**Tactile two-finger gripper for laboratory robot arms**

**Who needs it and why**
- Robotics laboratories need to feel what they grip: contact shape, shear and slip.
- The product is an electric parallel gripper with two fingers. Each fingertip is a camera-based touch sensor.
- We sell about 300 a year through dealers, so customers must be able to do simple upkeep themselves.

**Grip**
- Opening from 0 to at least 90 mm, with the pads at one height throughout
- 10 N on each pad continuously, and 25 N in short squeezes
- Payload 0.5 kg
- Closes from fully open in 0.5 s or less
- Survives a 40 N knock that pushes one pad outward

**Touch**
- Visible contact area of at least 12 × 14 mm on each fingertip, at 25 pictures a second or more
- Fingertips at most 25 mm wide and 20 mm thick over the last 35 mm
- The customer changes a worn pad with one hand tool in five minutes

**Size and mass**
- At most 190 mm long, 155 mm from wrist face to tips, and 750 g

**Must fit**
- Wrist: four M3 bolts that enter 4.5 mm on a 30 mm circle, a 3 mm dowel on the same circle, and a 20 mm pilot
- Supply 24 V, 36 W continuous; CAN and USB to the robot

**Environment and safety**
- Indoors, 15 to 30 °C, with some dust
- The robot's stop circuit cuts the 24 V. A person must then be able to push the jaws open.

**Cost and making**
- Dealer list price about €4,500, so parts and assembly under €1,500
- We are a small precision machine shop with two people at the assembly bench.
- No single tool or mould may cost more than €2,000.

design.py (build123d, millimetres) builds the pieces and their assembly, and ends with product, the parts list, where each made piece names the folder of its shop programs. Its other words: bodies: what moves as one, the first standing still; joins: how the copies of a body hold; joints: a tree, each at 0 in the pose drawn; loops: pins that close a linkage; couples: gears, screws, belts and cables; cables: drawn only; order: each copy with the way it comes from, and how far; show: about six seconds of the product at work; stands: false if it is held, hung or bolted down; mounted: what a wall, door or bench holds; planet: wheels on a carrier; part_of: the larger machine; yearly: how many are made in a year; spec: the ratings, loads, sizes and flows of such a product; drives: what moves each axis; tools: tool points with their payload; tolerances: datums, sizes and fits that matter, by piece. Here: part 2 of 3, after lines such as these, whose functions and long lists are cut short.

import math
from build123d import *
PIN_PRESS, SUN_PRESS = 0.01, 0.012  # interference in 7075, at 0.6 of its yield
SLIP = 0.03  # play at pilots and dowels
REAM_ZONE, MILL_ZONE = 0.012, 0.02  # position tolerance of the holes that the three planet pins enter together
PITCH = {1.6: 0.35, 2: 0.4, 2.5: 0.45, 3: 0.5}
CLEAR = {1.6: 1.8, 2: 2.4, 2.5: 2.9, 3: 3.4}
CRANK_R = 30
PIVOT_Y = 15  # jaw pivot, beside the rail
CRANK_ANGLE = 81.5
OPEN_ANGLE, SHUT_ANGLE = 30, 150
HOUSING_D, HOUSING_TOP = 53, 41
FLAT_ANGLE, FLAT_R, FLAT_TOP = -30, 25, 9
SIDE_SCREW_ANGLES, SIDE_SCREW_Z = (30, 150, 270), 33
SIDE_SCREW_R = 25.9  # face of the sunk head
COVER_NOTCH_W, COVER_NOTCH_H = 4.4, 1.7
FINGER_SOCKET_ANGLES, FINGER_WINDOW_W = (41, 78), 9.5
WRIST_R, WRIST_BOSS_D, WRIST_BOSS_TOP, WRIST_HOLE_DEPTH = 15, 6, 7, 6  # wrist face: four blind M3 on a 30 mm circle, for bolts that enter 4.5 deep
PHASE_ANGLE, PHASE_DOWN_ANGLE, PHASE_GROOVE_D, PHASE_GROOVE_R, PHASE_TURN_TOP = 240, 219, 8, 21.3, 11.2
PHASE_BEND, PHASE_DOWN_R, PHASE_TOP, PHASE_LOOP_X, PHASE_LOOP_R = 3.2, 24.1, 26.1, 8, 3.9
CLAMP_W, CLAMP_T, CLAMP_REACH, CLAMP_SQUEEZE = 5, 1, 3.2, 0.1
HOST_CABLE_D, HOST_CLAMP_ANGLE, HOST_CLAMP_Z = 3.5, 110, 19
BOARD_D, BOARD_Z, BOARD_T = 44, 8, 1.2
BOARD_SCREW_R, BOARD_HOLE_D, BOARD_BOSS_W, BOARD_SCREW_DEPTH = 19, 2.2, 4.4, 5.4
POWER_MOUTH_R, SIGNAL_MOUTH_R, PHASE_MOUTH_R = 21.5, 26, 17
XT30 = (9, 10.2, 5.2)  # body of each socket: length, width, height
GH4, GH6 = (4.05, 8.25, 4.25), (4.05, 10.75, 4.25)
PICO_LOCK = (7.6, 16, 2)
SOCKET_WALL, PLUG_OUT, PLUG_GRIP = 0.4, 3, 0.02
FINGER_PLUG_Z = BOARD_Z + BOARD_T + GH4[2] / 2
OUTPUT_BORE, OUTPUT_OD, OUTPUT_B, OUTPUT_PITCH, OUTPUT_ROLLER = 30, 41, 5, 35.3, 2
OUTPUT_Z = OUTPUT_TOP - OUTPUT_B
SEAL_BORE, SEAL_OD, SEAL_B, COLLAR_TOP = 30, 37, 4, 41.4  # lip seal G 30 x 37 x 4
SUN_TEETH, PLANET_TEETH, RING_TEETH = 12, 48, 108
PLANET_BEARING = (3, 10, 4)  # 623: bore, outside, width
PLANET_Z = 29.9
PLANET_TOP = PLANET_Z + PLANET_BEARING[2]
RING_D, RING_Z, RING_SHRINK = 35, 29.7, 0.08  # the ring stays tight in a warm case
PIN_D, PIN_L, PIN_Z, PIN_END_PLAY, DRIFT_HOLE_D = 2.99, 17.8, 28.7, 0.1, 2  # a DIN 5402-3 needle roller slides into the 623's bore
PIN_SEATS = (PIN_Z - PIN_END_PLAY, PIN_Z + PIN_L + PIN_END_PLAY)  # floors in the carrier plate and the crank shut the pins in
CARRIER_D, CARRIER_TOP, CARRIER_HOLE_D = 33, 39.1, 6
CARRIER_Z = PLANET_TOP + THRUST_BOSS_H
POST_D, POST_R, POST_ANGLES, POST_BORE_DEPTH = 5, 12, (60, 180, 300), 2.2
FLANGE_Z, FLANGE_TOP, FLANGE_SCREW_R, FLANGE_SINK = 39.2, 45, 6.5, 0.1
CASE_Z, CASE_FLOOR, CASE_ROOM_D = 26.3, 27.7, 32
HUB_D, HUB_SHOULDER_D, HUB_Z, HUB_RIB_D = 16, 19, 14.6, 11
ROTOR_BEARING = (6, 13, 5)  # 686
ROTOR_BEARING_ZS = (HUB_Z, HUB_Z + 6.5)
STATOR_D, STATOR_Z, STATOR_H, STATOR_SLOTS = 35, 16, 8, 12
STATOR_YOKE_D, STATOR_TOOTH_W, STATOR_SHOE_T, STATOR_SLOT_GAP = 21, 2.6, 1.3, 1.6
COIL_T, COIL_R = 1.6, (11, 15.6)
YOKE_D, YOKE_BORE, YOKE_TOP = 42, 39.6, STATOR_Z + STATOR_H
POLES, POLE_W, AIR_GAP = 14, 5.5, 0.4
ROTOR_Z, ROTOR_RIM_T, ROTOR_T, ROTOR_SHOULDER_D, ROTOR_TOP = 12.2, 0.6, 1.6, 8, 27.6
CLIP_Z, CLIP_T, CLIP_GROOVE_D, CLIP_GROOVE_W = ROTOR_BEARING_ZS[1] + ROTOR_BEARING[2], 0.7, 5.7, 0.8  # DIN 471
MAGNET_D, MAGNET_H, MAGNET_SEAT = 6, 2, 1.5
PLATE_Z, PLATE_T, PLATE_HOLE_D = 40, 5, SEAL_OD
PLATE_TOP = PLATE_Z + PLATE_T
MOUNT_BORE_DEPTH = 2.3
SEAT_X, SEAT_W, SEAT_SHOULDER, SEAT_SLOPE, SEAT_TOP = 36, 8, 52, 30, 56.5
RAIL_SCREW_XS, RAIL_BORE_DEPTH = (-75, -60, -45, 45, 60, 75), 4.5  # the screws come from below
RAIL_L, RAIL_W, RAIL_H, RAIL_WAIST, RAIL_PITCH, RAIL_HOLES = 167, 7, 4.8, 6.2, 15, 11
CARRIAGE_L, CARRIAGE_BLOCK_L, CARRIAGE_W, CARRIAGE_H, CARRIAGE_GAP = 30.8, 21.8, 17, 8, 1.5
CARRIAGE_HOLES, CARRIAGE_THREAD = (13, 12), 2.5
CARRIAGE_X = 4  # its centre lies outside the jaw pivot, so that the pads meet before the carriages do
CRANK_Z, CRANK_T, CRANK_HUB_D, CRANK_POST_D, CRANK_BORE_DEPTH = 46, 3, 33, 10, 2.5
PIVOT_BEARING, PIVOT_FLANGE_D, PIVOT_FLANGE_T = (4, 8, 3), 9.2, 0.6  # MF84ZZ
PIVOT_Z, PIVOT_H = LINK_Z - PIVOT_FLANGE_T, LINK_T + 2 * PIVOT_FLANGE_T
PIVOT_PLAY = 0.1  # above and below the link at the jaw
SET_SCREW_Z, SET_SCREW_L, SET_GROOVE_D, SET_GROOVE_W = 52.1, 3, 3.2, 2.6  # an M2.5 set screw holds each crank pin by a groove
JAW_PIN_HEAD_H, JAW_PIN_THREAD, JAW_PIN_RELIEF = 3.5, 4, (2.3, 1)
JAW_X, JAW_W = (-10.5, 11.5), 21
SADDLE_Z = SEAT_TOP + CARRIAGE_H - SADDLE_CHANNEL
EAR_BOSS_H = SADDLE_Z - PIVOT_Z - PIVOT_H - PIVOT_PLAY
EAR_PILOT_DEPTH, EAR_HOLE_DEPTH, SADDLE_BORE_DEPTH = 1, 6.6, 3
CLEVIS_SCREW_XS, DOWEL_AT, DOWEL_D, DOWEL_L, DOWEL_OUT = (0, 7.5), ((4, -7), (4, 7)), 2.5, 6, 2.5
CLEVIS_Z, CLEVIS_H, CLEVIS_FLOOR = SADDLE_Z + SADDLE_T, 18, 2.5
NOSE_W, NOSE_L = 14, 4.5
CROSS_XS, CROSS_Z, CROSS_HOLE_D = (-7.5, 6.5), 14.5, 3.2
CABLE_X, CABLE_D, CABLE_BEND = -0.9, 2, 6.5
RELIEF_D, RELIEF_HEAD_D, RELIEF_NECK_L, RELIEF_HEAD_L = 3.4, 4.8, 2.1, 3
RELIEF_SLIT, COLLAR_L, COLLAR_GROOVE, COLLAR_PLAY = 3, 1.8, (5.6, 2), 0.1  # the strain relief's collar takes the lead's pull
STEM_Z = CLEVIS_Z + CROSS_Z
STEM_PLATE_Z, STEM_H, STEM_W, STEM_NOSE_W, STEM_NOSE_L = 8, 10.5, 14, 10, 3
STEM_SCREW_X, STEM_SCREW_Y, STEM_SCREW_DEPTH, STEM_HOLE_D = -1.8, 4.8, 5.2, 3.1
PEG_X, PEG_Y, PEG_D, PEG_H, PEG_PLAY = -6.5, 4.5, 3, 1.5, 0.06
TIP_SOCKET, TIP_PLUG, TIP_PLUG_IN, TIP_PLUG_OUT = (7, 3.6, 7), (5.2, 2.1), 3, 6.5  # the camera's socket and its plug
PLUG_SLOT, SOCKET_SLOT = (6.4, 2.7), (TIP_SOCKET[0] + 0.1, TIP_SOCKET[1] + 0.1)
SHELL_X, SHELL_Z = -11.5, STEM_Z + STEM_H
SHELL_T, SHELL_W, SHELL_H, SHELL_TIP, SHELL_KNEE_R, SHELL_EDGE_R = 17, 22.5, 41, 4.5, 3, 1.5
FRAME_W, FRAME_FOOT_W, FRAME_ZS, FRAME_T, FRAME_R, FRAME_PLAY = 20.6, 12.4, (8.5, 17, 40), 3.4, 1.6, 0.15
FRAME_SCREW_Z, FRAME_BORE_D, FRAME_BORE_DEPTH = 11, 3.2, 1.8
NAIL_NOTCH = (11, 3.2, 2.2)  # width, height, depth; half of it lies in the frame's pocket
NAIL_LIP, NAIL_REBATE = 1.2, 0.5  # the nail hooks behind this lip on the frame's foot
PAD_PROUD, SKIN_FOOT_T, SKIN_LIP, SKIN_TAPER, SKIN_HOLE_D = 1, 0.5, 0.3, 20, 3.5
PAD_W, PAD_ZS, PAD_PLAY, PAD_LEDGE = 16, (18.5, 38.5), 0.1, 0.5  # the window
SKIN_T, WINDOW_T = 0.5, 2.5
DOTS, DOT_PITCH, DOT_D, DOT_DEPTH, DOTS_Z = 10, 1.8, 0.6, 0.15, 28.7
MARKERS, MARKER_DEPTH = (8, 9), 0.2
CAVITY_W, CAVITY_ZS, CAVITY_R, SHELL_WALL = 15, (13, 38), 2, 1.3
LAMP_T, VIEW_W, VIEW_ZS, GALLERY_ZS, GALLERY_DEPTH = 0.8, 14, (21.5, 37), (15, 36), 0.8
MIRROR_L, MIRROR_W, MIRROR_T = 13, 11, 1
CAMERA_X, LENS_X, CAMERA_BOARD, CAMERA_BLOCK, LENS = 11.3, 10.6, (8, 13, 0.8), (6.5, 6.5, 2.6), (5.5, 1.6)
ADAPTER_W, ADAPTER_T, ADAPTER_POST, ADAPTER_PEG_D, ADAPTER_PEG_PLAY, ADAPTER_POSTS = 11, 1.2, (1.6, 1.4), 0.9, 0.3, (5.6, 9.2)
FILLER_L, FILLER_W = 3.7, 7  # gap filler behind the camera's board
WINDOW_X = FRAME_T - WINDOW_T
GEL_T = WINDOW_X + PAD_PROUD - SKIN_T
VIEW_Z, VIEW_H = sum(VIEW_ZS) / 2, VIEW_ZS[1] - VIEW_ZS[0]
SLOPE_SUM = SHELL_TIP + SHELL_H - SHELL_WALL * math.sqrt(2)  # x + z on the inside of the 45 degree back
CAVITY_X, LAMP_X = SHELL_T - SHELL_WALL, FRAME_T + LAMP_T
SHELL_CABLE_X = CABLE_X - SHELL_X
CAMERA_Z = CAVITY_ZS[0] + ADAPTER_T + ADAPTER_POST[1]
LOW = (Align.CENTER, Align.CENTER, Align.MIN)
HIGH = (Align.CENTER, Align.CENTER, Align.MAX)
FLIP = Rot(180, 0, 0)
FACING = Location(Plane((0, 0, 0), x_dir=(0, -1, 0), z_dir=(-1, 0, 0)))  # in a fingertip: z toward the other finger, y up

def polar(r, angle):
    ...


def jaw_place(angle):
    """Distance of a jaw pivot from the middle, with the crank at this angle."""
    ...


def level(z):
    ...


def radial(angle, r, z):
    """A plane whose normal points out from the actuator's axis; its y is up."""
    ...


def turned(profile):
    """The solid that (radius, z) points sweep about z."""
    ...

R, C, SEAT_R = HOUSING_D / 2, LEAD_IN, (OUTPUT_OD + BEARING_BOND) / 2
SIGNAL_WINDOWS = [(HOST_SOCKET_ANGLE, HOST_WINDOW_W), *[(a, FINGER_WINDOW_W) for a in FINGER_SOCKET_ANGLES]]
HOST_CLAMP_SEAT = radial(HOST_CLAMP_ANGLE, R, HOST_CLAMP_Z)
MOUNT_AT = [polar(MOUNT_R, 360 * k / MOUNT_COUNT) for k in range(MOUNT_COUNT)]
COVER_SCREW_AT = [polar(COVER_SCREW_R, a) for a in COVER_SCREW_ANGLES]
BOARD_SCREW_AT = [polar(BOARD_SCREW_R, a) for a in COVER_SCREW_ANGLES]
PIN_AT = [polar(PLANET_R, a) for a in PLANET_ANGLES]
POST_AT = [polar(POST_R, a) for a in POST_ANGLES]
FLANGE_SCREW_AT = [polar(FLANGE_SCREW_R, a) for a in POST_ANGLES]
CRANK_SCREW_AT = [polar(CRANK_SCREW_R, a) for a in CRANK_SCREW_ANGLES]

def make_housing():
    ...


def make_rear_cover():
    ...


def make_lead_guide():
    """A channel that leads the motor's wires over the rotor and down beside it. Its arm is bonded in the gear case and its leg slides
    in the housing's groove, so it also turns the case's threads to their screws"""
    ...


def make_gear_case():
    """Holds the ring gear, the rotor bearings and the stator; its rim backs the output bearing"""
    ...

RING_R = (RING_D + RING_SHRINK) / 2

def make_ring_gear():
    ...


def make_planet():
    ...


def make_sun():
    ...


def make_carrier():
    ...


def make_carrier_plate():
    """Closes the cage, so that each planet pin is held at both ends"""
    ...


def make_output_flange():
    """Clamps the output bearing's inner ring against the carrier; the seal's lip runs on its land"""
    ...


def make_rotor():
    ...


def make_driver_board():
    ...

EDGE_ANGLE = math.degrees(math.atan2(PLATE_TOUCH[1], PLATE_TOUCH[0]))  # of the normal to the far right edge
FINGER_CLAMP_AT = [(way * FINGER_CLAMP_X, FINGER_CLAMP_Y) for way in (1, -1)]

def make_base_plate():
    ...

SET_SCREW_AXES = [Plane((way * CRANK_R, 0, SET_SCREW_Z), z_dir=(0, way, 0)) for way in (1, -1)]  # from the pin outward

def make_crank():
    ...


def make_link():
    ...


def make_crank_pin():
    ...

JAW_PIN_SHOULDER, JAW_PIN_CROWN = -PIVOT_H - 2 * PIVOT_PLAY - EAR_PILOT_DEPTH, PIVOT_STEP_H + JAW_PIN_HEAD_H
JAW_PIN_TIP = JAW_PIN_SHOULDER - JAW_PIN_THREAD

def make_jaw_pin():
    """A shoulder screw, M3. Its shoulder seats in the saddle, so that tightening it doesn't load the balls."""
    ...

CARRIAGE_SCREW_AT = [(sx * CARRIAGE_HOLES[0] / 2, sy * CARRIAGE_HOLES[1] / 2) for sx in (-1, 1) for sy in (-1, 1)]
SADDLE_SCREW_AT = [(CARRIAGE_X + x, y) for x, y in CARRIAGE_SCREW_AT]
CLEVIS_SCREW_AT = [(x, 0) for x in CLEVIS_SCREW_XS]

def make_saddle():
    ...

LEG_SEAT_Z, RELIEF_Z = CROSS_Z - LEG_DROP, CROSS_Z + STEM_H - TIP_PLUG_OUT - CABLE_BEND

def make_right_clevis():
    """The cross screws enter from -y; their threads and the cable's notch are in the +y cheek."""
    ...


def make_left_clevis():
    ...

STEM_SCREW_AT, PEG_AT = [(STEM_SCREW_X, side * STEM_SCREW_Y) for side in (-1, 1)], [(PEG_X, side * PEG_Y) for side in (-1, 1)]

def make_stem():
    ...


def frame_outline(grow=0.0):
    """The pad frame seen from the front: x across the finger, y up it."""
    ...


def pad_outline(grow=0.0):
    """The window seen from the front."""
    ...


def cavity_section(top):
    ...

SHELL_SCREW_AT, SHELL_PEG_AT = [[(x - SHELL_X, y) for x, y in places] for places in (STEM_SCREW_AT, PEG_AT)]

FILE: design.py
def make_shell():
    slope_x = SLOPE_SUM - CAVITY_ZS[1]
    with BuildPart() as shell:
        with BuildSketch(Plane.XZ) as side:
            Polygon((0, 0), (SHELL_T, 0), (SHELL_T, SHELL_H + SHELL_TIP - SHELL_T), (SHELL_TIP, SHELL_H), (0, SHELL_H), align=None)
            fillet([v for v in side.vertices() if v.X > 0 and v.Y > 0], SHELL_KNEE_R)
        extrude(amount=SHELL_W / 2, both=True)
        cheeks = shell.faces().filter_by(Axis.Y)
        fillet([e for e in cheeks.edges() if e.center().X > 0.01 and e.center().Z > 0.01], SHELL_EDGE_R)
        chamfer(shell.faces().sort_by(Axis.X)[0].edges(), C)
        extrude(Plane.YZ * frame_outline(FRAME_PLAY), LAMP_X, dir=(1, 0, 0), mode=Mode.SUBTRACT)
        extrude(Plane.YZ * cavity_section(CAVITY_ZS[1]), slope_x, dir=(1, 0, 0), mode=Mode.SUBTRACT)
        loft([Plane.YZ.offset(x) * cavity_section(SLOPE_SUM - x) for x in (slope_x, CAVITY_X)], ruled=True, mode=Mode.SUBTRACT)  # the mirror's seat
        with BuildSketch(Plane.YZ), Locations((0, FRAME_ZS[0])):  # a fingernail lifts the frame here
            SlotOverall(*NAIL_NOTCH[:2])
        extrude(amount=NAIL_NOTCH[2], mode=Mode.SUBTRACT)
        with Locations(Plane.YZ), Locations((0, FRAME_SCREW_Z)):  # M1.6
            Hole(1.6 / 2, SHELL_CABLE_X)
        with BuildSketch(), Locations((SHELL_CABLE_X, 0)):  # the camera's socket passes down from the cavity, and is bonded at the foot
            SlotOverall(*SOCKET_SLOT)
        extrude(amount=CAVITY_ZS[0], mode=Mode.SUBTRACT)
        with Locations(FLIP), Locations(*SHELL_PEG_AT):
            CounterSinkHole(PEG_D / 2, PEG_D / 2 + C / 2, PEG_H + C, 90)
        with Locations(*SHELL_SCREW_AT):  # M2
            Hole(2 / 2, STEM_SCREW_DEPTH)
    return shell.part


def make_pad_frame():
    with BuildPart() as frame:
        extrude(Plane.YZ * frame_outline(), FRAME_T, dir=(1, 0, 0))
        extrude(Plane.YZ * pad_outline(-PAD_LEDGE), FRAME_T, dir=(1, 0, 0), mode=Mode.SUBTRACT)  # the gel is cast in here
        extrude(Plane.YZ.offset(WINDOW_X) * pad_outline(PAD_PLAY), WINDOW_T, dir=(1, 0, 0), mode=Mode.SUBTRACT)  # the window's seat
        with Locations((FRAME_T, 0, GALLERY_ZS[0])):  # room for the lamps round the window's edge
            Box(GALLERY_DEPTH, SHELL_W, GALLERY_ZS[1] - GALLERY_ZS[0], align=(Align.MAX, Align.CENTER, Align.MIN), mode=Mode.SUBTRACT)
        with Locations((NAIL_LIP, 0, FRAME_ZS[0])):
            Box(FRAME_T, SHELL_W, NAIL_REBATE, align=(Align.MIN, Align.CENTER, Align.MIN), mode=Mode.SUBTRACT)
        with Locations(Plane.YZ), Locations((0, FRAME_SCREW_Z)):
            Hole(CLEAR[1.6] / 2)
            Hole(FRAME_BORE_D / 2, FRAME_BORE_DEPTH)
    return frame.part


def make_window():
    """Carries the gel, and guides into it the light that enters by its edges. It lies on all four sides: 5 MPa at 30 N"""
    with BuildPart() as window:
        extrude(pad_outline(), WINDOW_T, dir=(0, 0, 1))
    return window.part


def make_gel():
    """Cast on the window, in the frame, whose face is z = 0. A reflective film is rolled onto its flat face and leaves the pits bare;
    the skin fills them, and the camera sees black dots that move with shear. The film isn't drawn"""
    with BuildPart() as gel:
        extrude(Pos(0, 0, -WINDOW_X) * pad_outline(-PAD_LEDGE), GEL_T, dir=(0, 0, 1))
        with Locations((0, VIEW_Z, GEL_T - WINDOW_X)), GridLocations(DOT_PITCH, DOT_PITCH, *MARKERS):
            Cone(DOT_D / 2 - MARKER_DEPTH / 2, DOT_D / 2, MARKER_DEPTH, align=HIGH, mode=Mode.SUBTRACT)
    return gel.part


def make_skin():
    """A black cap over gel and frame that keeps daylight and dirt out; its lip covers the gap to the shell."""
    foot, knee, _ = FRAME_ZS
    with BuildPart() as skin:
        extrude(frame_outline(SKIN_LIP), PAD_PROUD, dir=(0, 0, 1), taper=SKIN_TAPER)
        split(bisect_by=Plane((0, knee, PAD_PROUD), z_dir=(0, SKIN_FOOT_T - PAD_PROUD, knee - foot)), keep=Keep.BOTTOM)  # it thins toward the foot
        add(make_gel(), mode=Mode.SUBTRACT)
        with Locations((0, FRAME_SCREW_Z)):
            Hole(SKIN_HOLE_D / 2)
        with Locations((0, DOTS_Z, PAD_PROUD)), GridLocations(DOT_PITCH, DOT_PITCH, DOTS, DOTS):  # dimples for grip
            Cone(DOT_D / 2 - DOT_DEPTH, DOT_D / 2, DOT_DEPTH, align=HIGH, mode=Mode.SUBTRACT)
    return skin.part


def make_lamp_board():
    """A ring between the window's rim and the pocket's floor, clamped by the frame"""
    with BuildPart() as board:
        with BuildSketch():
            add(frame_outline())
            with Locations((0, VIEW_Z)):
                RectangleRounded(VIEW_W, VIEW_H, 1, mode=Mode.SUBTRACT)
            with Locations((0, FRAME_SCREW_Z)):
                Circle(CLEAR[1.6] / 2, mode=Mode.SUBTRACT)
        extrude(amount=LAMP_T, dir=(0, 0, 1))
    return board.part


def make_camera_adapter():
    """Stands on the cavity's floor, with a notch to lay the lead in; four pegs locate the camera's board"""
    with BuildPart() as adapter:
        with BuildSketch():
            Rectangle(CAMERA_BOARD[0], ADAPTER_W)
            with Locations((SHELL_CABLE_X - CAMERA_X + CAMERA_BOARD[0] / 2, 0)):
                SlotCenterToCenter(CAMERA_BOARD[0], CABLE_D + 2 * C, mode=Mode.SUBTRACT)
        extrude(amount=ADAPTER_T)
        with Locations(level(ADAPTER_T)), GridLocations(*ADAPTER_POSTS, 2, 2):
            Cylinder(ADAPTER_POST[0] / 2, ADAPTER_POST[1], align=LOW)
            Cylinder(ADAPTER_PEG_D / 2, ADAPTER_POST[1] + CAMERA_BOARD[2], align=LOW)
    return adapter.part


# ======== Bought parts ========

SCREW_HEADS = {  # diameter, height, key
    ("ISO4762", 1.6): (3, 1.6, 1.5), ("ISO4762", 2): (3.8, 2, 1.5), ("ISO4762", 3): (5.5, 3, 2.5),
    ("ISO7380", 3): (5.7, 1.65, 2), ("ISO7045", 2): (4, 1.6, 0), ("ISO10642", 2.5): (5.6, 1.55, 1.5)}


def make_screw(standard, d, length):
    head_d, head_h, key = SCREW_HEADS[standard, d]
    r, tip = head_d / 2, 0.12 * d
    head = {"ISO4762": [(d / 2, 0), (r, 0), (r, 0.9 * head_h), (r - 0.1 * head_h, head_h)], "ISO10642": [(d / 2, -head_h), (r, 0)]}.get(standard)
    head = head or [(d / 2, 0), (r, 0), (r, 0.25 * head_h), (0.8 * r, 0.7 * head_h), (0.5 * r, head_h)]
    top = head[-1][1]
    with BuildPart() as screw:
        add(turned([(0, -length), (d / 2 - tip, -length), (d / 2, tip - length), *head, (0, top)]))
        with BuildSketch(level(top)):
            if key:
                RegularPolygon(key / 2, 6, major_radius=False)
            else:
                Rectangle(0.9 * d, 0.2 * d)
                Rectangle(0.2 * d, 0.9 * d)
        extrude(amount=-0.55 * head_h, mode=Mode.SUBTRACT)
    return screw.part


def make_set_screw():
    """ISO 4026, M2.5; the socket's end lies at z = 0."""
    with BuildPart() as screw:
        add(turned([(0, -SET_SCREW_L), (2.5 / 2 - C, -SET_SCREW_L), (2.5 / 2, C - SET_SCREW_L), (2.5 / 2, 0), (0, 0)]))
        with BuildSketch():
            RegularPolygon(1.3 / 2, 6, major_radius=False)
        extrude(amount=-1.2, mode=Mode.SUBTRACT)
    return screw.part


def make_pin(d, length):
    with BuildPart() as pin:
        Cylinder(d / 2, length, align=LOW)
        chamfer(pin.edges().filter_by(GeomType.CIRCLE), d / 15)
    return pin.part


def race_r(bore, outside):
    return bore / 2 + 0.16 * (outside - bore)


def make_inner_ring(bore, outside, width):
    return turned([(bore / 2, 0), (race_r(bore, outside), 0), (race_r(bore, outside), width), (bore / 2, width)])


def make_outer_ring(bore, outside, width, flange=False):
    """With its balls and shields; a flange lies at z = 0."""
    r, rim = race_r(bore, outside) + 0.1, outside / 2 - 0.12 * (outside - bore)
    foot = [(PIVOT_FLANGE_D / 2, 0), (PIVOT_FLANGE_D / 2, PIVOT_FLANGE_T), (outside / 2, PIVOT_FLANGE_T)] if flange else [(outside / 2, 0)]
    return turned([(r, 0.2), (rim, 0.2), (rim, 0), *foot, (outside / 2, width), (rim, width), (rim, width - 0.2), (r, width - 0.2)])


def make_output_outer_ring():
    p, h, mid = OUTPUT_PITCH / 2 + 0.25, OUTPUT_ROLLER * 0.707, OUTPUT_B / 2
    return turned([(p, 0), (OUTPUT_OD / 2, 0), (OUTPUT_OD / 2, OUTPUT_B), (p, OUTPUT_B), (p, mid + h), (p + h, mid), (p, mid - h)])


def make_output_inner_ring():
    """The row of crossed rollers is drawn as one ridge"""
    p, h, mid = OUTPUT_PITCH / 2, OUTPUT_ROLLER * 0.707, OUTPUT_B / 2
    return turned([(OUTPUT_BORE / 2, 0), (p - 0.25, 0), (p - 0.25, mid - h), (p, mid - h), (p + h, mid), (p, mid + h), (p - 0.25, mid + h), (p - 0.25, OUTPUT_B), (OUTPUT_BORE / 2, OUTPUT_B)])


def make_output_seal():
    """Its back is toward the crank, and its lip is drawn into the flange's land."""
    lip, rim = SEAL_BORE / 2 - 0.1, SEAL_OD / 2 + 0.04
    return turned([(rim - 1.1, 0), (rim - C, 0), (rim, C), (rim, SEAL_B), (lip + 0.9, SEAL_B), (lip, 1.4), (lip + 0.7, 1), (lip + 1.5, SEAL_B - 1), (rim - 1.1, SEAL_B - 1)])


def make_circlip():
    inner, band, lug, lug_w, gap, hole = CLIP_GROOVE_D / 2, 1.3, 2.7, 2.4, 1.5, 1.2  # DIN 471, 6 x 0.7
    across = (gap + lug_w) / 2
    with BuildPart() as clip:
        with BuildSketch():
            with Locations((0, 0.2 * band)):
                Circle(inner + 0.8 * band)
            with Locations((-across, -0.6 * inner), (across, -0.6 * inner)):
                Rectangle(lug_w, inner + lug, align=(Align.CENTER, Align.MAX))
            Circle(inner + lug, mode=Mode.INTERSECT)
            Circle(inner, mode=Mode.SUBTRACT)
            Rectangle(gap, inner + 2 * lug, align=(Align.CENTER, Align.MAX), mode=Mode.SUBTRACT)
            with Locations((0, -math.sqrt((inner + lug - hole) ** 2 - across**2))), GridLocations(2 * across, 1, 2, 1):
                Circle(hole / 2, mode=Mode.SUBTRACT)
        extrude(amount=CLIP_T)
    return clip.part


def make_stator():
    with BuildPart() as stator:
        with BuildSketch():
            Circle(STATOR_D / 2)
            Circle(STATOR_D / 2 - STATOR_SHOE_T, mode=Mode.SUBTRACT)
            with PolarLocations(STATOR_D / 2, STATOR_SLOTS, 180 / STATOR_SLOTS):
                Rectangle(4 * STATOR_SHOE_T, STATOR_SLOT_GAP, mode=Mode.SUBTRACT)
            with PolarLocations(0, STATOR_SLOTS):
                Rectangle((STATOR_D - STATOR_SHOE_T) / 2, STATOR_TOOTH_W, align=(Align.MIN, Align.CENTER))
            Circle(STATOR_YOKE_D / 2)
            Circle(HUB_D / 2, mode=Mode.SUBTRACT)
        extrude(amount=STATOR_H)
    return stator.part


def make_windings():
    with BuildPart() as windings:
        with BuildSketch(*[radial(360 * k / STATOR_SLOTS, COIL_R[0], STATOR_H / 2) for k in range(STATOR_SLOTS)]):
            RectangleRounded(STATOR_TOOTH_W + 2 * COIL_T, STATOR_H + 2 * COIL_T, COIL_T)
            Rectangle(STATOR_TOOTH_W, STATOR_H, mode=Mode.SUBTRACT)
        extrude(amount=COIL_R[1] - COIL_R[0])
        with BuildSketch(level(STATOR_H + COIL_T / 2)):  # the wires that join the coils
            Circle(COIL_R[1] + 0.5)
            Circle(COIL_R[1] - 1, mode=Mode.SUBTRACT)
        extrude(amount=1)
    return windings.part


def make_magnet_ring():
    with BuildPart() as ring:
        with BuildSketch(level(STATOR_Z)):
            with PolarLocations(0, POLES):
                Rectangle(YOKE_D, POLE_W, align=(Align.MIN, Align.CENTER))
            Circle(YOKE_BORE / 2, mode=Mode.INTERSECT)
            Circle(STATOR_D / 2 + AIR_GAP, mode=Mode.SUBTRACT)
        extrude(amount=STATOR_H)
        with BuildSketch(level(ROTOR_Z + ROTOR_RIM_T)):
            Circle(YOKE_D / 2)
            Circle(YOKE_BORE / 2, mode=Mode.SUBTRACT)
        extrude(amount=YOKE_TOP - ROTOR_Z - ROTOR_RIM_T)
    return ring.part


def rail_bar(length, play):
    w, n, h = RAIL_W / 2 + play, RAIL_WAIST / 2 + play, RAIL_H
    with BuildPart() as bar:
        with BuildSketch(Plane.YZ):
            Polygon((0, -play), (w, -play), (w, 0.5 * h), (n, 0.65 * h), (w, 0.8 * h), (w, 0.95 * h + play), (w - 0.05 * h, h + play), (0, h + play), align=None)
            mirror(about=Plane.YZ)
        extrude(amount=length / 2, both=True)
    return bar.part


def make_rail():
    with BuildPart() as rail:
        add(rail_bar(RAIL_L, 0))
        with GridLocations(RAIL_PITCH, 1, RAIL_HOLES, 1):  # M3
            Hole(3 / 2)
    return rail.part


def make_carriage():
    height = CARRIAGE_H - CARRIAGE_GAP
    with BuildPart() as carriage:
        with Locations(level(CARRIAGE_GAP)):
            Box(CARRIAGE_BLOCK_L, CARRIAGE_W, height, align=LOW)
            Box(CARRIAGE_L, 0.97 * CARRIAGE_W, 0.95 * height, align=LOW)  # ball returns and wipers
        add(rail_bar(CARRIAGE_L, 0.15), mode=Mode.SUBTRACT)
        with Locations(level(CARRIAGE_H)), Locations(*CARRIAGE_SCREW_AT):  # M2
            Hole(2 / 2, CARRIAGE_THREAD)
    return carriage.part


def make_socket(length, width, height):
    """Stands on z = 0, with its mouth at x = 0, open to +x. Keys, latches and solder tails aren't drawn"""
    with BuildPart() as socket:
        Box(length, width, height, align=(Align.MAX, Align.CENTER, Align.MIN))
        with Locations((0, 0, height / 2)):
            Box(0.7 * length, width - 2 * SOCKET_WALL, height - 2 * SOCKET_WALL, align=(Align.MAX, Align.CENTER, Align.CENTER), mode=Mode.SUBTRACT)
    return socket.part


def make_power_socket():
    with BuildPart() as socket:
        add(make_socket(*XT30))
        with BuildSketch(Plane.YZ.offset(-XT30[0])), Locations((0, XT30[2] / 2)), GridLocations(5, 1, 2, 1):
            Circle(1)
        extrude(amount=XT30[0] - 1)
    return socket.part


def make_plug(length, width, height):
    with BuildPart() as plug:
        with Locations((PLUG_OUT, 0, height / 2)):
            Box(0.7 * length + PLUG_OUT, width - 2 * SOCKET_WALL + PLUG_GRIP, height - 2 * SOCKET_WALL, align=(Align.MAX, Align.CENTER, Align.CENTER))
    return plug.part


def make_mirror():
    with BuildPart() as glass:
        Box(MIRROR_L, MIRROR_W, MIRROR_T, align=LOW)
    return glass.part


def make_camera_board():
    with BuildPart() as board:
        Box(*CAMERA_BOARD, align=LOW)
        with GridLocations(*ADAPTER_POSTS, 2, 2):
            Hole((ADAPTER_PEG_D + ADAPTER_PEG_PLAY) / 2)
        with Locations((2, 0)):  # USB bridge
            Box(3.5, 3.5, 0.8, align=HIGH)
    return board.part


def make_gap_filler():
    """Dispensed on the cavity's back wall. The camera's board and its bridge are pushed into it, and give their heat to the shell"""
    with BuildPart() as filler:
        with Locations((CAVITY_X, 0, CAVITY_ZS[0] + ADAPTER_T)):
            Box(FILLER_L, FILLER_W, ADAPTER_POST[1] + CAMERA_BOARD[2], align=(Align.MAX, Align.CENTER, Align.MIN))
        add(Pos(CAMERA_X, 0, CAMERA_Z) * make_camera_board(), mode=Mode.SUBTRACT)
    return filler.part


def make_camera():
    with BuildPart() as camera:
        Box(*CAMERA_BLOCK, align=LOW)
        Cylinder(LENS[0] / 2, CAMERA_BLOCK[2] + LENS[1], align=LOW)
        with Locations(level(CAMERA_BLOCK[2] + LENS[1])):
            Cone(LENS[0] / 6, LENS[0] / 3, 0.5, align=HIGH, mode=Mode.SUBTRACT)
    return camera.part


def make_camera_socket():
    """Moulded on the camera's lead; its mouth is at z = 0. Keys and contacts aren't drawn"""
    with BuildPart() as socket:
        with BuildSketch():
            SlotOverall(*TIP_SOCKET[:2])
        extrude(amount=TIP_SOCKET[2])
        Box(*TIP_PLUG, TIP_PLUG_IN, align=LOW, mode=Mode.SUBTRACT)
    return socket.part


def make_camera_plug():
    with BuildPart() as plug, Locations(level(TIP_PLUG_IN)):
        Box(TIP_PLUG[0] + PLUG_GRIP, TIP_PLUG[1], TIP_PLUG_IN + TIP_PLUG_OUT, align=HIGH)
    return plug.part


def clamp_eye(d):
    """Where a clip holds its cable, which runs along y; the screw is on the z axis."""
    return (CLAMP_REACH + d / 2, 0, CLAMP_T + d / 2)


def make_cable_clip(d):
    """A P-clip; its two tabs are drawn shut, as one"""
    x, _, z = clamp_eye(d)
    with BuildPart() as clip:
        with BuildSketch(Plane.XZ):
            with Locations((-CLAMP_W / 2, 0)):
                Rectangle(CLAMP_W / 2 + x, 2 * CLAMP_T, align=Align.MIN)
            with Locations((x, z)):
                Circle(z)
                Circle(d / 2 - CLAMP_SQUEEZE / 2, mode=Mode.SUBTRACT)
        extrude(amount=CLAMP_W / 2, both=True)
        Hole(BOARD_HOLE_D / 2)
    return clip.part


def make_strain_relief():
    bore, neck, rim, end = CABLE_D / 2, RELIEF_D / 2 + 0.1, RELIEF_HEAD_D / 2, -RELIEF_NECK_L - COLLAR_L
    collar = [(bore, end), (rim - C, end), (rim, end + C), (rim, -RELIEF_NECK_L - C), (rim - C, -RELIEF_NECK_L)]
    return turned([*collar, (neck, -RELIEF_NECK_L), (neck, 0), (rim, 0), (rim, 1), (neck, RELIEF_HEAD_L), (bore, RELIEF_HEAD_L)])


# ======== Assembly ========

JAW_AT = jaw_place(CRANK_ANGLE)
CRANK_PIN = polar(CRANK_R, CRANK_ANGLE)
LINK_ANGLE = math.degrees(math.atan2(PIVOT_Y - CRANK_PIN[1], JAW_AT - CRANK_PIN[0]))
TRAIN = Rot(0, 0, CRANK_ANGLE)  # all that turns with the crank
SIDES = [Rot(0, 0, 0), Rot(0, 0, 180)]  # right, left
JAWS = [side * Pos(JAW_AT, 0, 0) for side in SIDES]
TIPS = [jaw * Pos(SHELL_X, 0, SHELL_Z) for jaw in JAWS]
CRANK_PIVOTS = [side * Pos(*CRANK_PIN, PIVOT_Z) for side in SIDES]
JAW_PIVOTS = [jaw * Pos(0, PIVOT_Y, PIVOT_Z) for jaw in JAWS]
PIVOT_BEARINGS = [pivot * end for pivot in CRANK_PIVOTS + JAW_PIVOTS for end in (Pos(0, 0, 0), Pos(0, 0, PIVOT_H) * FLIP)]
MIRROR_X = (SLOPE_SUM - CAVITY_ZS[1] + CAVITY_X) / 2
MIRROR_SEAT = Pos(MIRROR_X, 0, SLOPE_SUM - MIRROR_X) * Rot(0, -135, 0)
HOST_SOCKET, *FINGER_SOCKETS = [Rot(0, 0, a) * Pos(SIGNAL_MOUTH_R, 0, BOARD_Z + BOARD_T) for a, _ in SIGNAL_WINDOWS]
FINGER_CLAMPS = [Pos(*at, PLATE_Z) * Rot(0, 0, turn) * FLIP for at, turn in zip(FINGER_CLAMP_AT, (EDGE_ANGLE - 90, 270 - EDGE_ANGLE))]
HOST_CLAMP = HOST_CLAMP_SEAT.location * Rot(0, 0, 180)
PHASE_SOCKET = Rot(0, 0, PHASE_ANGLE) * Pos(PHASE_MOUTH_R, 0, BOARD_Z + BOARD_T)
TO_NEAR, TO_FAR = Rot(90, 0, 0), Rot(-90, 0, 0)

if __name__ == "__main__":
    button, cap_5, cap_6, pan_5 = make_screw("ISO7380", 3, 6), make_screw("ISO4762", 2, 5), make_screw("ISO4762", 2, 6), make_screw("ISO7045", 2, 5)
    sunk_8, sunk_10, frame_screw = make_screw("ISO10642", 2.5, 8), make_screw("ISO10642", 2.5, 10), make_screw("ISO4762", 1.6, 5)
    inner_screw, outer_screw, rail_screw = make_screw("ISO4762", 3, 14), make_screw("ISO4762", 3, 20), make_screw("ISO4762", 3, 16)
    planet, planet_pin, dowel = make_planet(), make_pin(PIN_D, PIN_L), make_pin(DOWEL_D, DOWEL_L)
    planet_inner, planet_outer = make_inner_ring(*PLANET_BEARING), make_outer_ring(*PLANET_BEARING)
    rotor_inner, rotor_outer = make_inner_ring(*ROTOR_BEARING), make_outer_ring(*ROTOR_BEARING)
    pivot_inner, pivot_outer, set_screw = make_inner_ring(*PIVOT_BEARING), make_outer_ring(*PIVOT_BEARING, flange=True), make_set_screw()
    link, crank_pin, jaw_pin, carriage, saddle, stem = make_link(), make_crank_pin(), make_jaw_pin(), make_carriage(), make_saddle(), make_stem()
    shell, frame, window, gel, skin, lamps = make_shell(), make_pad_frame(), make_window(), make_gel(), make_skin(), make_lamp_board()
    glass, adapter, camera_board, camera, filler, relief = make_mirror(), make_camera_adapter(), make_camera_board(), make_camera(), make_gap_filler(), make_strain_relief()
    finger_socket, finger_plug, finger_clip, camera_socket, camera_plug = make_socket(*GH4), make_plug(*GH4), make_cable_clip(CABLE_D), make_camera_socket(), make_camera_plug()
    assembly = Compound(children=[
        Location() * make_housing(),  # Housing-1
        Location() * make_rear_cover(),  # Rear cover-1
        *[Pos(*at, COVER_NOTCH_H) * FLIP * pan_5 for at in COVER_SCREW_AT],  # Cover screw
        Pos(0, 0, BOARD_Z) * make_driver_board(),  # Driver board-1
        *[Pos(*at, BOARD_Z + BOARD_T) * pan_5 for at in BOARD_SCREW_AT],  # Board screw
        Rot(0, 0, FLAT_ANGLE) * Pos(POWER_MOUTH_R, 0, BOARD_Z) * FLIP * make_power_socket(),  # Power socket-1
        HOST_SOCKET * make_socket(*GH6),  # Host socket-1
        *[place * finger_socket for place in FINGER_SOCKETS],  # Finger socket
        *[place * finger_plug for place in FINGER_SOCKETS],  # Finger plug
        *[place * finger_clip for place in FINGER_CLAMPS],  # Finger clip
        HOST_CLAMP * make_cable_clip(HOST_CABLE_D),  # Host clip-1
        *[place * Pos(0, 0, 2 * CLAMP_T) * pan_5 for place in (*FINGER_CLAMPS, HOST_CLAMP)],  # Clip screw
        PHASE_SOCKET * make_socket(*PICO_LOCK),  # Motor socket-1
        PHASE_SOCKET * make_plug(*PICO_LOCK),  # Motor plug-1
        Location() * make_gear_case(),  # Gear case-1
        Rot(0, 0, PHASE_DOWN_ANGLE) * make_lead_guide(),  # Lead guide-1
        *[radial(a, SIDE_SCREW_R, SIDE_SCREW_Z).location * sunk_8 for a in SIDE_SCREW_ANGLES],  # Side screw
        Pos(0, 0, STATOR_Z) * make_stator(),  # Stator-1
        Pos(0, 0, STATOR_Z) * make_windings(),  # Windings-1
        *[Pos(0, 0, z) * rotor_outer for z in ROTOR_BEARING_ZS],  # Rotor bearing outer ring
        *[Pos(0, 0, z) * rotor_inner for z in ROTOR_BEARING_ZS],  # Rotor bearing inner ring
        Location() * make_rotor(),  # Rotor-1
        Location() * make_magnet_ring(),  # Magnet ring-1
        Pos(0, 0, ROTOR_Z + MAGNET_SEAT - MAGNET_H) * make_pin(MAGNET_D, MAGNET_H),  # Encoder magnet-1
        Pos(0, 0, CLIP_Z) * make_circlip(),  # Circlip-1
        TRAIN * Pos(0, 0, ROTOR_TOP) * make_sun(),  # Sun gear-1
        TRAIN * Rot(0, 0, 180 / RING_TEETH) * make_ring_gear(),  # Ring gear-1
        *[TRAIN * Pos(*at, PLANET_Z) * Rot(0, 0, 180 / PLANET_TEETH) * planet for at in PIN_AT],  # Planet gear
        *[TRAIN * Pos(*at, PLANET_Z) * planet_outer for at in PIN_AT],  # Planet bearing outer ring
        *[TRAIN * Pos(*at, PLANET_Z) * planet_inner for at in PIN_AT],  # Planet bearing inner ring
        *[TRAIN * Pos(*at, PIN_Z) * planet_pin for at in PIN_AT],  # Planet pin
        TRAIN * make_carrier(),  # Carrier-1
        TRAIN * make_carrier_plate(),  # Carrier plate-1
        *[TRAIN * Pos(*at, CARRIER_TOP - POST_BORE_DEPTH) * cap_6 for at in POST_AT],  # Carrier screw
        Pos(0, 0, OUTPUT_Z) * make_output_outer_ring(),  # Output bearing outer ring-1
        Pos(0, 0, OUTPUT_Z) * make_output_inner_ring(),  # Output bearing inner ring-1
        TRAIN * make_output_flange(),  # Output flange-1
        *[TRAIN * Pos(*at, FLANGE_TOP - FLANGE_SINK - 0.05) * sunk_10 for at in FLANGE_SCREW_AT],  # Flange screw
        Location() * make_base_plate(),  # Base plate-1
        *[Pos(*at, PLATE_TOP - MOUNT_BORE_DEPTH) * button for at in MOUNT_AT],  # Plate screw
        Pos(0, 0, HOUSING_TOP) * make_output_seal(),  # Output seal-1
        TRAIN * make_crank(),  # Crank-1

        *[TRAIN * Pos(*at, CRANK_Z + CRANK_T - CRANK_BORE_DEPTH) * button for at in CRANK_SCREW_AT],  # Crank screw
        Pos(0, 0, SEAT_TOP) * make_rail(),  # Rail-1
        *[Pos(x, 0, PLATE_Z + RAIL_BORE_DEPTH) * FLIP * rail_screw for x in RAIL_SCREW_XS],  # Rail screw
        *[jaw * Pos(CARRIAGE_X, 0, SEAT_TOP) * carriage for jaw in JAWS],  # Carriage
        *[pivot * Pos(0, 0, PIVOT_FLANGE_T) * Rot(0, 0, LINK_ANGLE) * link for pivot in CRANK_PIVOTS],  # Link
        *[place * pivot_outer for place in PIVOT_BEARINGS],  # Pivot bearing outer ring
        *[place * pivot_inner for place in PIVOT_BEARINGS],  # Pivot bearing inner ring
        *[pivot * Pos(0, 0, PIVOT_H) * crank_pin for pivot in CRANK_PIVOTS],  # Crank pin
        *[TRAIN * axis.offset(SET_GROOVE_D / 2 + SET_SCREW_L).location * set_screw for axis in SET_SCREW_AXES],  # Set screw
        *[pivot * Pos(0, 0, -PIVOT_PLAY) * FLIP * jaw_pin for pivot in JAW_PIVOTS],  # Jaw pin
        *[jaw * Pos(0, 0, SADDLE_Z) * saddle for jaw in JAWS],  # Saddle
        *[jaw * Pos(*at, CLEVIS_Z - SADDLE_BORE_DEPTH) * cap_5 for jaw in JAWS for at in SADDLE_SCREW_AT],  # Saddle screw
        *[jaw * Pos(*at, CLEVIS_Z + DOWEL_OUT - DOWEL_L) * dowel for jaw in JAWS for at in DOWEL_AT],  # Dowel
        JAWS[0] * Pos(0, 0, CLEVIS_Z) * make_right_clevis(),  # Right clevis-1
        JAWS[1] * Pos(0, 0, CLEVIS_Z) * make_left_clevis(),  # Left clevis-1
        *[jaw * Pos(*at, CLEVIS_Z + CLEVIS_FLOOR - 0.05) * sunk_8 for jaw in JAWS for at in CLEVIS_SCREW_AT],  # Clevis screw
        *[Pos(way * (JAW_AT + CROSS_XS[0]), -NOSE_W / 2, STEM_Z) * TO_NEAR * inner_screw for way in (1, -1)],  # Inner cross screw
        *[Pos(way * (JAW_AT + CROSS_XS[1]), -JAW_W / 2, STEM_Z) * TO_NEAR * outer_screw for way in (1, -1)],  # Outer cross screw
        *[Pos(way * (JAW_AT + CABLE_X), JAW_W / 2, CLEVIS_Z + RELIEF_Z) * TO_FAR * relief for way in (1, -1)],  # Strain relief
        *[jaw * Pos(0, 0, STEM_Z) * stem for jaw in JAWS],  # Stem
        *[jaw * Pos(*at, STEM_Z + STEM_PLATE_Z) * FLIP * cap_6 for jaw in JAWS for at in STEM_SCREW_AT],  # Stem screw
        *[tip * Pos(SHELL_CABLE_X, 0, 0) * camera_socket for tip in TIPS],  # Camera socket
        *[tip * Pos(SHELL_CABLE_X, 0, 0) * camera_plug for tip in TIPS],  # Camera plug
        *[tip * shell for tip in TIPS],  # Shell
        *[tip * MIRROR_SEAT * glass for tip in TIPS],  # Mirror
        *[tip * Pos(CAMERA_X, 0, CAVITY_ZS[0]) * adapter for tip in TIPS],  # Camera adapter
        *[tip * Pos(CAMERA_X, 0, CAMERA_Z) * camera_board for tip in TIPS],  # Camera board
        *[tip * Pos(LENS_X, 0, CAMERA_Z + CAMERA_BOARD[2]) * camera for tip in TIPS],  # Camera
        *[tip * filler for tip in TIPS],  # Gap filler
        *[tip * Pos(LAMP_X, 0, 0) * FACING * lamps for tip in TIPS],  # Lamp board
        *[tip * frame for tip in TIPS],  # Pad frame
        *[tip * Pos(FRAME_T, 0, 0) * FACING * window for tip in TIPS],  # Window
        *[tip * FACING * gel for tip in TIPS],  # Gel
        *[tip * FACING * skin for tip in TIPS],  # Skin
        *[tip * Pos(FRAME_BORE_DEPTH, 0, FRAME_SCREW_Z) * FACING * frame_screw for tip in TIPS],  # Frame screw
    ])


def copies(name, *numbers):
    return [f"{name}-{n}" for n in numbers]


def run(name, count):
    return copies(name, *range(1, count + 1))


def made(folder, material, finish, **more):
    return {"folder": folder, "material": material, "finish": finish, **more}


def bought(name, material, finish, grams, **more):
    return {"bought": name, "material": material, "finish": finish, "grams": grams, **more}


def held(places, z, d, **limits):
    """Limits for round features of one size, whose axes stand at these places."""
    return {"features": [{"at": [*at, z], "d": d, **limits} for at in places]}


def put(names, way=None, travel=30, **more):
    names = [names] if isinstance(names, str) else names
    return {"put": names, **({"from": list(way), "travel": travel} if way else {}), **more}


def pivot_bearing(n):
    return [f"Pivot bearing outer ring-{n}", f"Pivot bearing inner ring-{n}"]


def pivot_stack(n):
    """What sits on the pin of pivot n."""
    return copies("Pivot bearing inner ring", 2 * n - 1, 2 * n)


def jaw_body(n, clevis):
    one_each = ("Carriage", "Saddle", "Jaw pin", "Inner cross screw", "Outer cross screw", "Strain relief", "Camera plug", "Camera socket", "Stem", "Shell", "Mirror", "Camera adapter",
                "Camera board", "Camera", "Gap filler", "Lamp board", "Pad frame", "Window", "Gel", "Skin", "Frame screw")
    return [clevis, *[f"{name}-{n}" for name in one_each], *pivot_stack(n + 2), *copies("Saddle screw", *range(4 * n - 3, 4 * n + 1)),
            *[copy for name in ("Dowel", "Clevis screw", "Stem screw") for copy in copies(name, 2 * n - 1, 2 * n)]]


def jaw_steps(n, clevis):
    eyes = [step for k in (n, n + 2) for step in (put(pivot_bearing(2 * k - 1), DOWN, 10), put(pivot_bearing(2 * k), UP, 10))]
    return [
        {"group": f"linked saddle {n}", "steps": [
            put(f"Link-{n}"), *eyes, put(f"Saddle-{n}", UP, 10), put(f"Jaw pin-{n}", DOWN, 20), put(copies("Dowel", 2 * n - 1, 2 * n), UP, 10)]},
        put(f"@linked saddle {n}", UP), put(copies("Saddle screw", *range(4 * n - 3, 4 * n + 1)), UP, 15), put(f"Crank pin-{n}", UP, 25),
        put(f"Set screw-{n}", (*polar(1, CRANK_ANGLE + 180 * n - 90), 0), 10), put(clevis, UP), put(copies("Clevis screw", 2 * n - 1, 2 * n), UP)]


def fingertip_steps(n):
    """The finished lead is plugged into the fingertip and comes down with it, its strain relief into the clevis's slit; then it is clipped, and plugged into the housing."""
    front, window = (-1, 0, 0) if n == 1 else (1, 0, 0), (*polar(1, FINGER_SOCKET_ANGLES[n - 1]), 0)
    return [
        {"group": f"camera {n}", "steps": [put(f"Camera adapter-{n}"), put([f"Camera board-{n}", f"Camera-{n}"], UP, 10)]},
        {"group": f"pad {n}", "steps": [put(f"Pad frame-{n}"), put(f"Window-{n}", (-front[0], 0, 0), 10), put(f"Gel-{n}", front, 5), put(f"Skin-{n}", front, 5)]},
        {"group": f"fingertip {n}", "steps": [
            put(f"Shell-{n}"), put(f"Mirror-{n}", front), put(f"Camera socket-{n}", path=[[0, 0, CAVITY_ZS[0] + 1], [20 * front[0], 0, 0]]),
            put(f"Gap filler-{n}", front), put(f"@camera {n}", front),
            put(f"Lamp board-{n}", front, 15), put(f"@pad {n}", front, 15), put(f"Frame screw-{n}", front, 15),
            put(f"Stem-{n}", DOWN, 10), put(copies("Stem screw", 2 * n - 1, 2 * n), DOWN, 25), put(f"Camera plug-{n}", DOWN, 20)]},
        put([f"@fingertip {n}", f"Strain relief-{n}"], UP), put([f"Inner cross screw-{n}", f"Outer cross screw-{n}"], (0, -1, 0)),
        put(f"Finger clip-{n}", DOWN, 10), put(f"Clip screw-{n}", DOWN, 10), put(f"Finger plug-{n}", window, 15)]


def camera_lead(jaw, way):
    """From the camera's board down to its socket."""
    return {"d": CABLE_D, "finish": "black rubber", "through": [[jaw, [way * (JAW_AT + CABLE_X), 0, SHELL_Z + z], DOWN] for z in (CAMERA_Z, TIP_SOCKET[2])]}


def finger_cable(n, jaw, way, bow, drop):
    """From the fingertip's plug out through the clevis, in a bow to its clip, and down to its plug in the housing.
    Both ends of the bow are held pointing away from the linkage."""
    x, z, angle = way * (JAW_AT + CABLE_X), CLEVIS_Z + RELIEF_Z, FINGER_SOCKET_ANGLES[n - 1]
    eye, across = (FINGER_CLAMPS[n - 1] * Pos(*clamp_eye(CABLE_D))).position, Vector(*polar(-1, 90 - way * (90 - EDGE_ANGLE)))
    inward = [*polar(-1, angle), 0]
    return {"d": CABLE_D, "finish": "black rubber", "through": [
        [jaw, [x, 0, z + CABLE_BEND], DOWN], [jaw, [x, CABLE_BEND, z], [0, 1, 0]], [jaw, [x, JAW_W / 2 + RELIEF_HEAD_L, z], [0, 1, 0]], bow,
        *[["frame", list(eye + across * reach), list(across)] for reach in (-CLAMP_W, CLAMP_W / 2)], *drop,
        ["frame", [*polar(SIGNAL_MOUTH_R + PLUG_OUT, angle), FINGER_PLUG_Z], inward]]}


def motor_lead(across, d, colour):
    """From the windings down the lead guide, in a loop under the board that lets the cover come off, and round the board's edge to the plug."""
    plug_z, bend, loop_r, turn_x = BOARD_Z + BOARD_T + PICO_LOCK[2] / 2, PHASE_BEND, PHASE_LOOP_R + across, PHASE_DOWN_R - PHASE_BEND
    low = plug_z - 2 * bend
    down = [((COIL_R[1], -across, CASE_Z - 0.55), (1, 0, 0)), ((turn_x, -across, PHASE_TOP), (1, 0, 0)), ((PHASE_DOWN_R, -across, PHASE_TOP - bend), DOWN),
            ((PHASE_DOWN_R, -across, low + bend), DOWN), ((turn_x, -across, low), (-1, 0, 0)), ((WRIST_R, -across, low), (-1, 0, 0))]
    loop = [((PHASE_LOOP_X, -loop_r, low), (-1, 0, 0)), ((PHASE_LOOP_X - loop_r, 0, low), (0, 1, 0)), ((PHASE_LOOP_X, loop_r, low), (1, 0, 0)),
            ((turn_x, across, low), (1, 0, 0)), ((PHASE_DOWN_R, across, low + bend), UP), ((turn_x, across, plug_z), (-1, 0, 0)),
            ((PHASE_MOUTH_R + PLUG_OUT, across, plug_z), (-1, 0, 0))]
    return {"d": d, "finish": colour, "through": [["frame", *[list(Vector(*v).rotate(Axis.Z, angle)) for v in step]]
                                                  for angle, steps in ((PHASE_DOWN_ANGLE, down), (PHASE_ANGLE, loop)) for step in steps]}


def lamp_lead(n, jaw, side):
    """From the camera's board to the socket on the back of the lamp board, in a loop that lets this be plugged in outside the shell. Its plug isn't drawn"""
    at = lambda x, y, z: list((TIPS[n - 1] * Pos(x, side * y, z)).position)
    way = lambda x, y, z: [a - b for a, b in zip(at(x, y, z), at(0, 0, 0))]
    foot, beside = CAMERA_Z + CAMERA_BOARD[2], CAMERA_BOARD[1] / 2 - 0.5
    return {"d": 0.5, "finish": "red plastic" if side > 0 else "black plastic", "through": [
        [jaw, at(CAMERA_X + 3.5, beside, foot), UP], [jaw, at(CAMERA_X - 1, beside, foot + 5.3), way(-1, 0, 0)],
        [jaw, at(LAMP_X + 1.2, beside / 2, foot + 4.5), way(0, -1, -0.3)], [jaw, at(LAMP_X + 0.3, 0.6, foot + 1), DOWN]]}


UP, DOWN = [0, 0, 1], [0, 0, -1]
BLACK, SATIN, BLACK_STEEL = "black anodised", "aluminium", "blackened steel"
AL, AL_HARD = "aluminium 6061-T6", "aluminium 7075-T6"
MOTOR = "frameless outer-rotor brushless motor 35 x 8, 12 slots, 14 poles, N42SH magnets, 24 V, 0.17 N m at 2.2 A, 0.41 N m at 5.5 A, with a 10k thermistor in its windings"
OUTPUT_BEARING = "crossed roller bearing 30 x 41 x 5, 2.1 kN"
SEALED_BEARING = "sealed ball bearing 686-2RS, 6 x 13 x 5, 1.08 kN"
GUIDE = "profile rail and carriage miniature 7, long, tapped rail 167 long, 1.37 kN"
PIVOT = "flanged ball bearing MF84ZZ, 4 x 8 x 3"
CAMERA = "wide-angle USB 2.0 camera module with bridge board and lead, 640 x 480, 30 Hz, 5 V 0.6 W"
RAIL_TOP = SEAT_TOP + CARRIAGE_H
STROKE = [jaw_place(SHUT_ANGLE) - JAW_AT, jaw_place(OPEN_ANGLE) - JAW_AT]
PAD_X = JAW_AT + SHELL_X - PAD_PROUD
JAW_NAMES = [(1, "right", 1), (2, "left", -1)]  # number, name, way along x

product = {
    "name": "Visuotactile parallel two-finger gripper",
    "yearly": 300,
    "pieces": {
        "Housing": made("housing", AL, BLACK),
        "Rear cover": made("rear_cover", AL, BLACK),
        "Gear case": made("gear_case", AL_HARD, SATIN),
        "Rotor": made("rotor", AL_HARD, SATIN),
        "Sun gear": made("sun_gear", "alloy steel 42CrMo4", "steel"),
        "Planet gear": made("planet_gear", "alloy steel 42CrMo4", "steel"),
        "Ring gear": made("ring_gear", "alloy steel 42CrMo4", "steel"),
        "Carrier": made("carrier", AL_HARD, SATIN),
        "Carrier plate": made("carrier_plate", AL_HARD, SATIN),
        "Output flange": made("output_flange", AL_HARD, BLACK),
        "Driver board": made("driver_board", "FR4", "green plastic"),
        "Base plate": made("base_plate", AL, BLACK),
        "Crank": made("crank", AL_HARD, BLACK),
        "Link": made("link", AL, BLACK),
        "Crank pin": made("crank_pin", "steel C45", BLACK_STEEL),
        "Jaw pin": made("jaw_pin", "steel C45", BLACK_STEEL, threads=[{"male": True, "d": 3, "pitch": PITCH[3], "from": [0, 0, JAW_PIN_SHOULDER - JAW_PIN_RELIEF[1]], "to": [0, 0, JAW_PIN_TIP]}]),
        "Saddle": made("saddle", AL, BLACK, threads=[{"male": False, "d": 3, "pitch": PITCH[3], "from": [0, PIVOT_Y, EAR_PILOT_DEPTH - EAR_BOSS_H], "to": [0, PIVOT_Y, EAR_HOLE_DEPTH - EAR_BOSS_H - 0.8]}]),
        "Right clevis": made("right_clevis", AL, BLACK),
        "Left clevis": made("left_clevis", AL, BLACK),
        "Stem": made("stem", AL, SATIN),
        "Shell": made("shell", AL, SATIN, inside="black paint"),
        "Pad frame": made("pad_frame", AL, BLACK),
        "Window": made("window", "acrylic", "clear"),
        "Gel": made("gel", "silicone", "clear"),
        "Skin": made("skin", "silicone", "black rubber"),
        "Lamp board": made("lamp_board", "FR4", "green plastic"),
        "Camera adapter": made("camera_adapter", "resin", "black plastic"),
        "Lead guide": made("lead_guide", "PA12", "black plastic"),
        "Stator": bought(MOTOR, "laminated silicon steel", "steel", 28),
        "Windings": bought(MOTOR, "copper", "copper", 20),
        "Magnet ring": bought(MOTOR, "steel ring with neodymium magnets", "nickel", 24),
        "Encoder magnet": bought("diametral magnet 6 x 2, samarium cobalt, 250 C", "samarium cobalt", "nickel", 0.5),
        "Rotor bearing outer ring": bought(SEALED_BEARING, "bearing steel", "ground steel", 1.8),
        "Rotor bearing inner ring": bought(SEALED_BEARING, "bearing steel", "ground steel", 0.9),
        "Planet bearing outer ring": {"bought": "BEARING 623"},  # clearance C3, for the press fit in the planet
        "Planet bearing inner ring": {"bought": "BEARING 623"},
        "Output bearing outer ring": bought(OUTPUT_BEARING, "bearing steel", "ground steel", 11),
        "Output bearing inner ring": bought(OUTPUT_BEARING, "bearing steel", "ground steel", 10),
        "Output seal": bought("radial shaft lip seal G 30 x 37 x 4, NBR", "rubber NBR", "black rubber", 1.3),
        "Pivot bearing outer ring": bought(PIVOT, "bearing steel", BLACK_STEEL, 0.45),
        "Pivot bearing inner ring": bought(PIVOT, "bearing steel", "ground steel", 0.2),
        "Circlip": bought("shaft circlip DIN 471 6 x 0.7, groove 5.7 x 0.8", "spring steel", "blackened spring steel", 0.143, flexible=True),
        "Planet pin": bought("hardened needle roller 3 x 17.8, DIN 5402-3, sorted -8 to -10 um", "bearing steel, 60 HRC", "ground steel", 1),
        "Dowel": {"bought": "ISO2338 2.5x6"},
        "Rail": bought(GUIDE, "stainless bearing steel", "stainless steel", 36, threads=[
            {"male": False, "d": 3, "pitch": PITCH[3], "from": [x, 0, 0], "to": [x, 0, RAIL_H]} for x in RAIL_SCREW_XS]),
        "Carriage": bought(GUIDE, "stainless bearing steel", "stainless steel", 15, threads=[
            {"male": False, "d": 2, "pitch": PITCH[2], "from": [*at, CARRIAGE_H], "to": [*at, CARRIAGE_H - CARRIAGE_THREAD]} for at in CARRIAGE_SCREW_AT]),
        "Camera": bought(CAMERA, "plastic and glass", "black plastic", 0.4),
        "Camera board": bought(CAMERA, "FR4", "green plastic", 0.5),
        "Gap filler": bought("thermally conductive silicone gap filler, 3.5 W/m K, two-part, cures at room temperature", "silicone", "grey rubber", 0.1),
        "Mirror": bought("first-surface mirror 13 x 11 x 1", "glass", "chrome", 0.4),
        "Strain relief": bought("strain relief with a collar, moulded on the 2 mm lead", "rubber", "black rubber", 0.1),
        "Camera socket": bought("in-line socket 1.0 4-way, keyed, 1 A", "nylon and brass", "black plastic", 0.2),
        "Camera plug": bought("cable plug 1.0 4-way, keyed, 1 A, with a moulded grip", "nylon and brass", "black plastic", 0.15),
        "Finger clip": bought("P-clip for a 2 mm cable, 5 wide", "nylon", "black plastic", 0.1),
        "Host clip": bought("P-clip for a 3.5 mm cable, 5 wide", "nylon", "black plastic", 0.15),
        "Power socket": bought("power connector XT30PW-M, keyed, 24 V 15 A", "nylon and brass", "yellow plastic", 1.2),
        "Host socket": bought("board connector JST GH 6-way, keyed and latching, 1 A", "nylon and brass", "ivory plastic", 0.25),
        "Finger socket": bought("board connector JST GH 4-way, keyed and latching, 1 A", "nylon and brass", "ivory plastic", 0.2),
        "Finger plug": bought("cable plug JST GH 4-way, keyed and latching, 1 A", "nylon and brass", "ivory plastic", 0.1),
        "Motor socket": bought("board connector Pico-Lock 2.0 6-way, keyed, 6.5 A", "nylon and brass", "black plastic", 0.4),
        "Motor plug": bought("cable plug Pico-Lock 2.0 6-way, keyed, 6.5 A", "nylon and brass", "black plastic", 0.2),
        **{name: {"bought": size, "finish": BLACK_STEEL} for name, size in {
            "Cover screw": "ISO7045 M2x5", "Clip screw": "ISO7045 M2x5", "Side screw": "ISO10642 M2.5x8", "Flange screw": "ISO10642 M2.5x10", "Plate screw": "ISO7380 M3x6",
            "Crank screw": "ISO7380 M3x6", "Saddle screw": "ISO4762 M2x5", "Clevis screw": "ISO10642 M2.5x8",
            "Inner cross screw": "ISO4762 M3x14", "Outer cross screw": "ISO4762 M3x20", "Set screw": "ISO4026 M2.5x3"}.items()},
        **{name: {"bought": size, "finish": "stainless steel"} for name, size in {
            "Board screw": "ISO7045 M2x5", "Carrier screw": "ISO4762 M2x6", "Rail screw": "ISO4762 M3x16", "Stem screw": "ISO4762 M2x6", "Frame screw": "ISO4762 M1.6x5"}.items()},
    },
    "tolerances": {
        "Ring gear": held([(0, 0)], (RING_Z + PLANET_TOP) / 2, 2 * RING_R, size="h6"),
        "Gear case": held([(0, 0)], (RING_Z + PLANET_TOP) / 2, RING_D, size="H6"),
        "Carrier": held(PIN_AT, (CARRIER_Z + CARRIER_TOP) / 2, PIN_D - PIN_PRESS, position=REAM_ZONE),
        "Carrier plate": held(PIN_AT, (PIN_SEATS[0] + PLANET_Z) / 2, PIN_D + SLIP, position=MILL_ZONE),
        "Crank": held(PIN_AT, (FLANGE_TOP + PIN_SEATS[1]) / 2, PIN_D + SLIP, position=MILL_ZONE),
    },
    "bodies": {
        "frame": ["Housing-1"],
        "crank": ["Crank-1", "Output flange-1", "Carrier-1", "Carrier plate-1", "Output bearing inner ring-1", *run("Crank screw", 6), *run("Flange screw", 3),
                  *run("Carrier screw", 3), *run("Planet pin", 3), *run("Planet bearing inner ring", 3), *run("Crank pin", 2), *run("Set screw", 2),
                  *pivot_stack(1), *pivot_stack(2)],
        "rotor": ["Rotor-1", "Magnet ring-1", "Encoder magnet-1", "Sun gear-1", "Circlip-1", *run("Rotor bearing inner ring", 2)],
        **{f"planet {n}": [f"Planet gear-{n}", f"Planet bearing outer ring-{n}"] for n in (1, 2, 3)},
        **{f"{side} link": [f"Link-{n}", *copies("Pivot bearing outer ring", 2 * n - 1, 2 * n, 2 * n + 3, 2 * n + 4)] for n, side, _ in JAW_NAMES},
        **{f"{side} jaw": jaw_body(n, f"{side.title()} clevis-1") for n, side, _ in JAW_NAMES},
    },
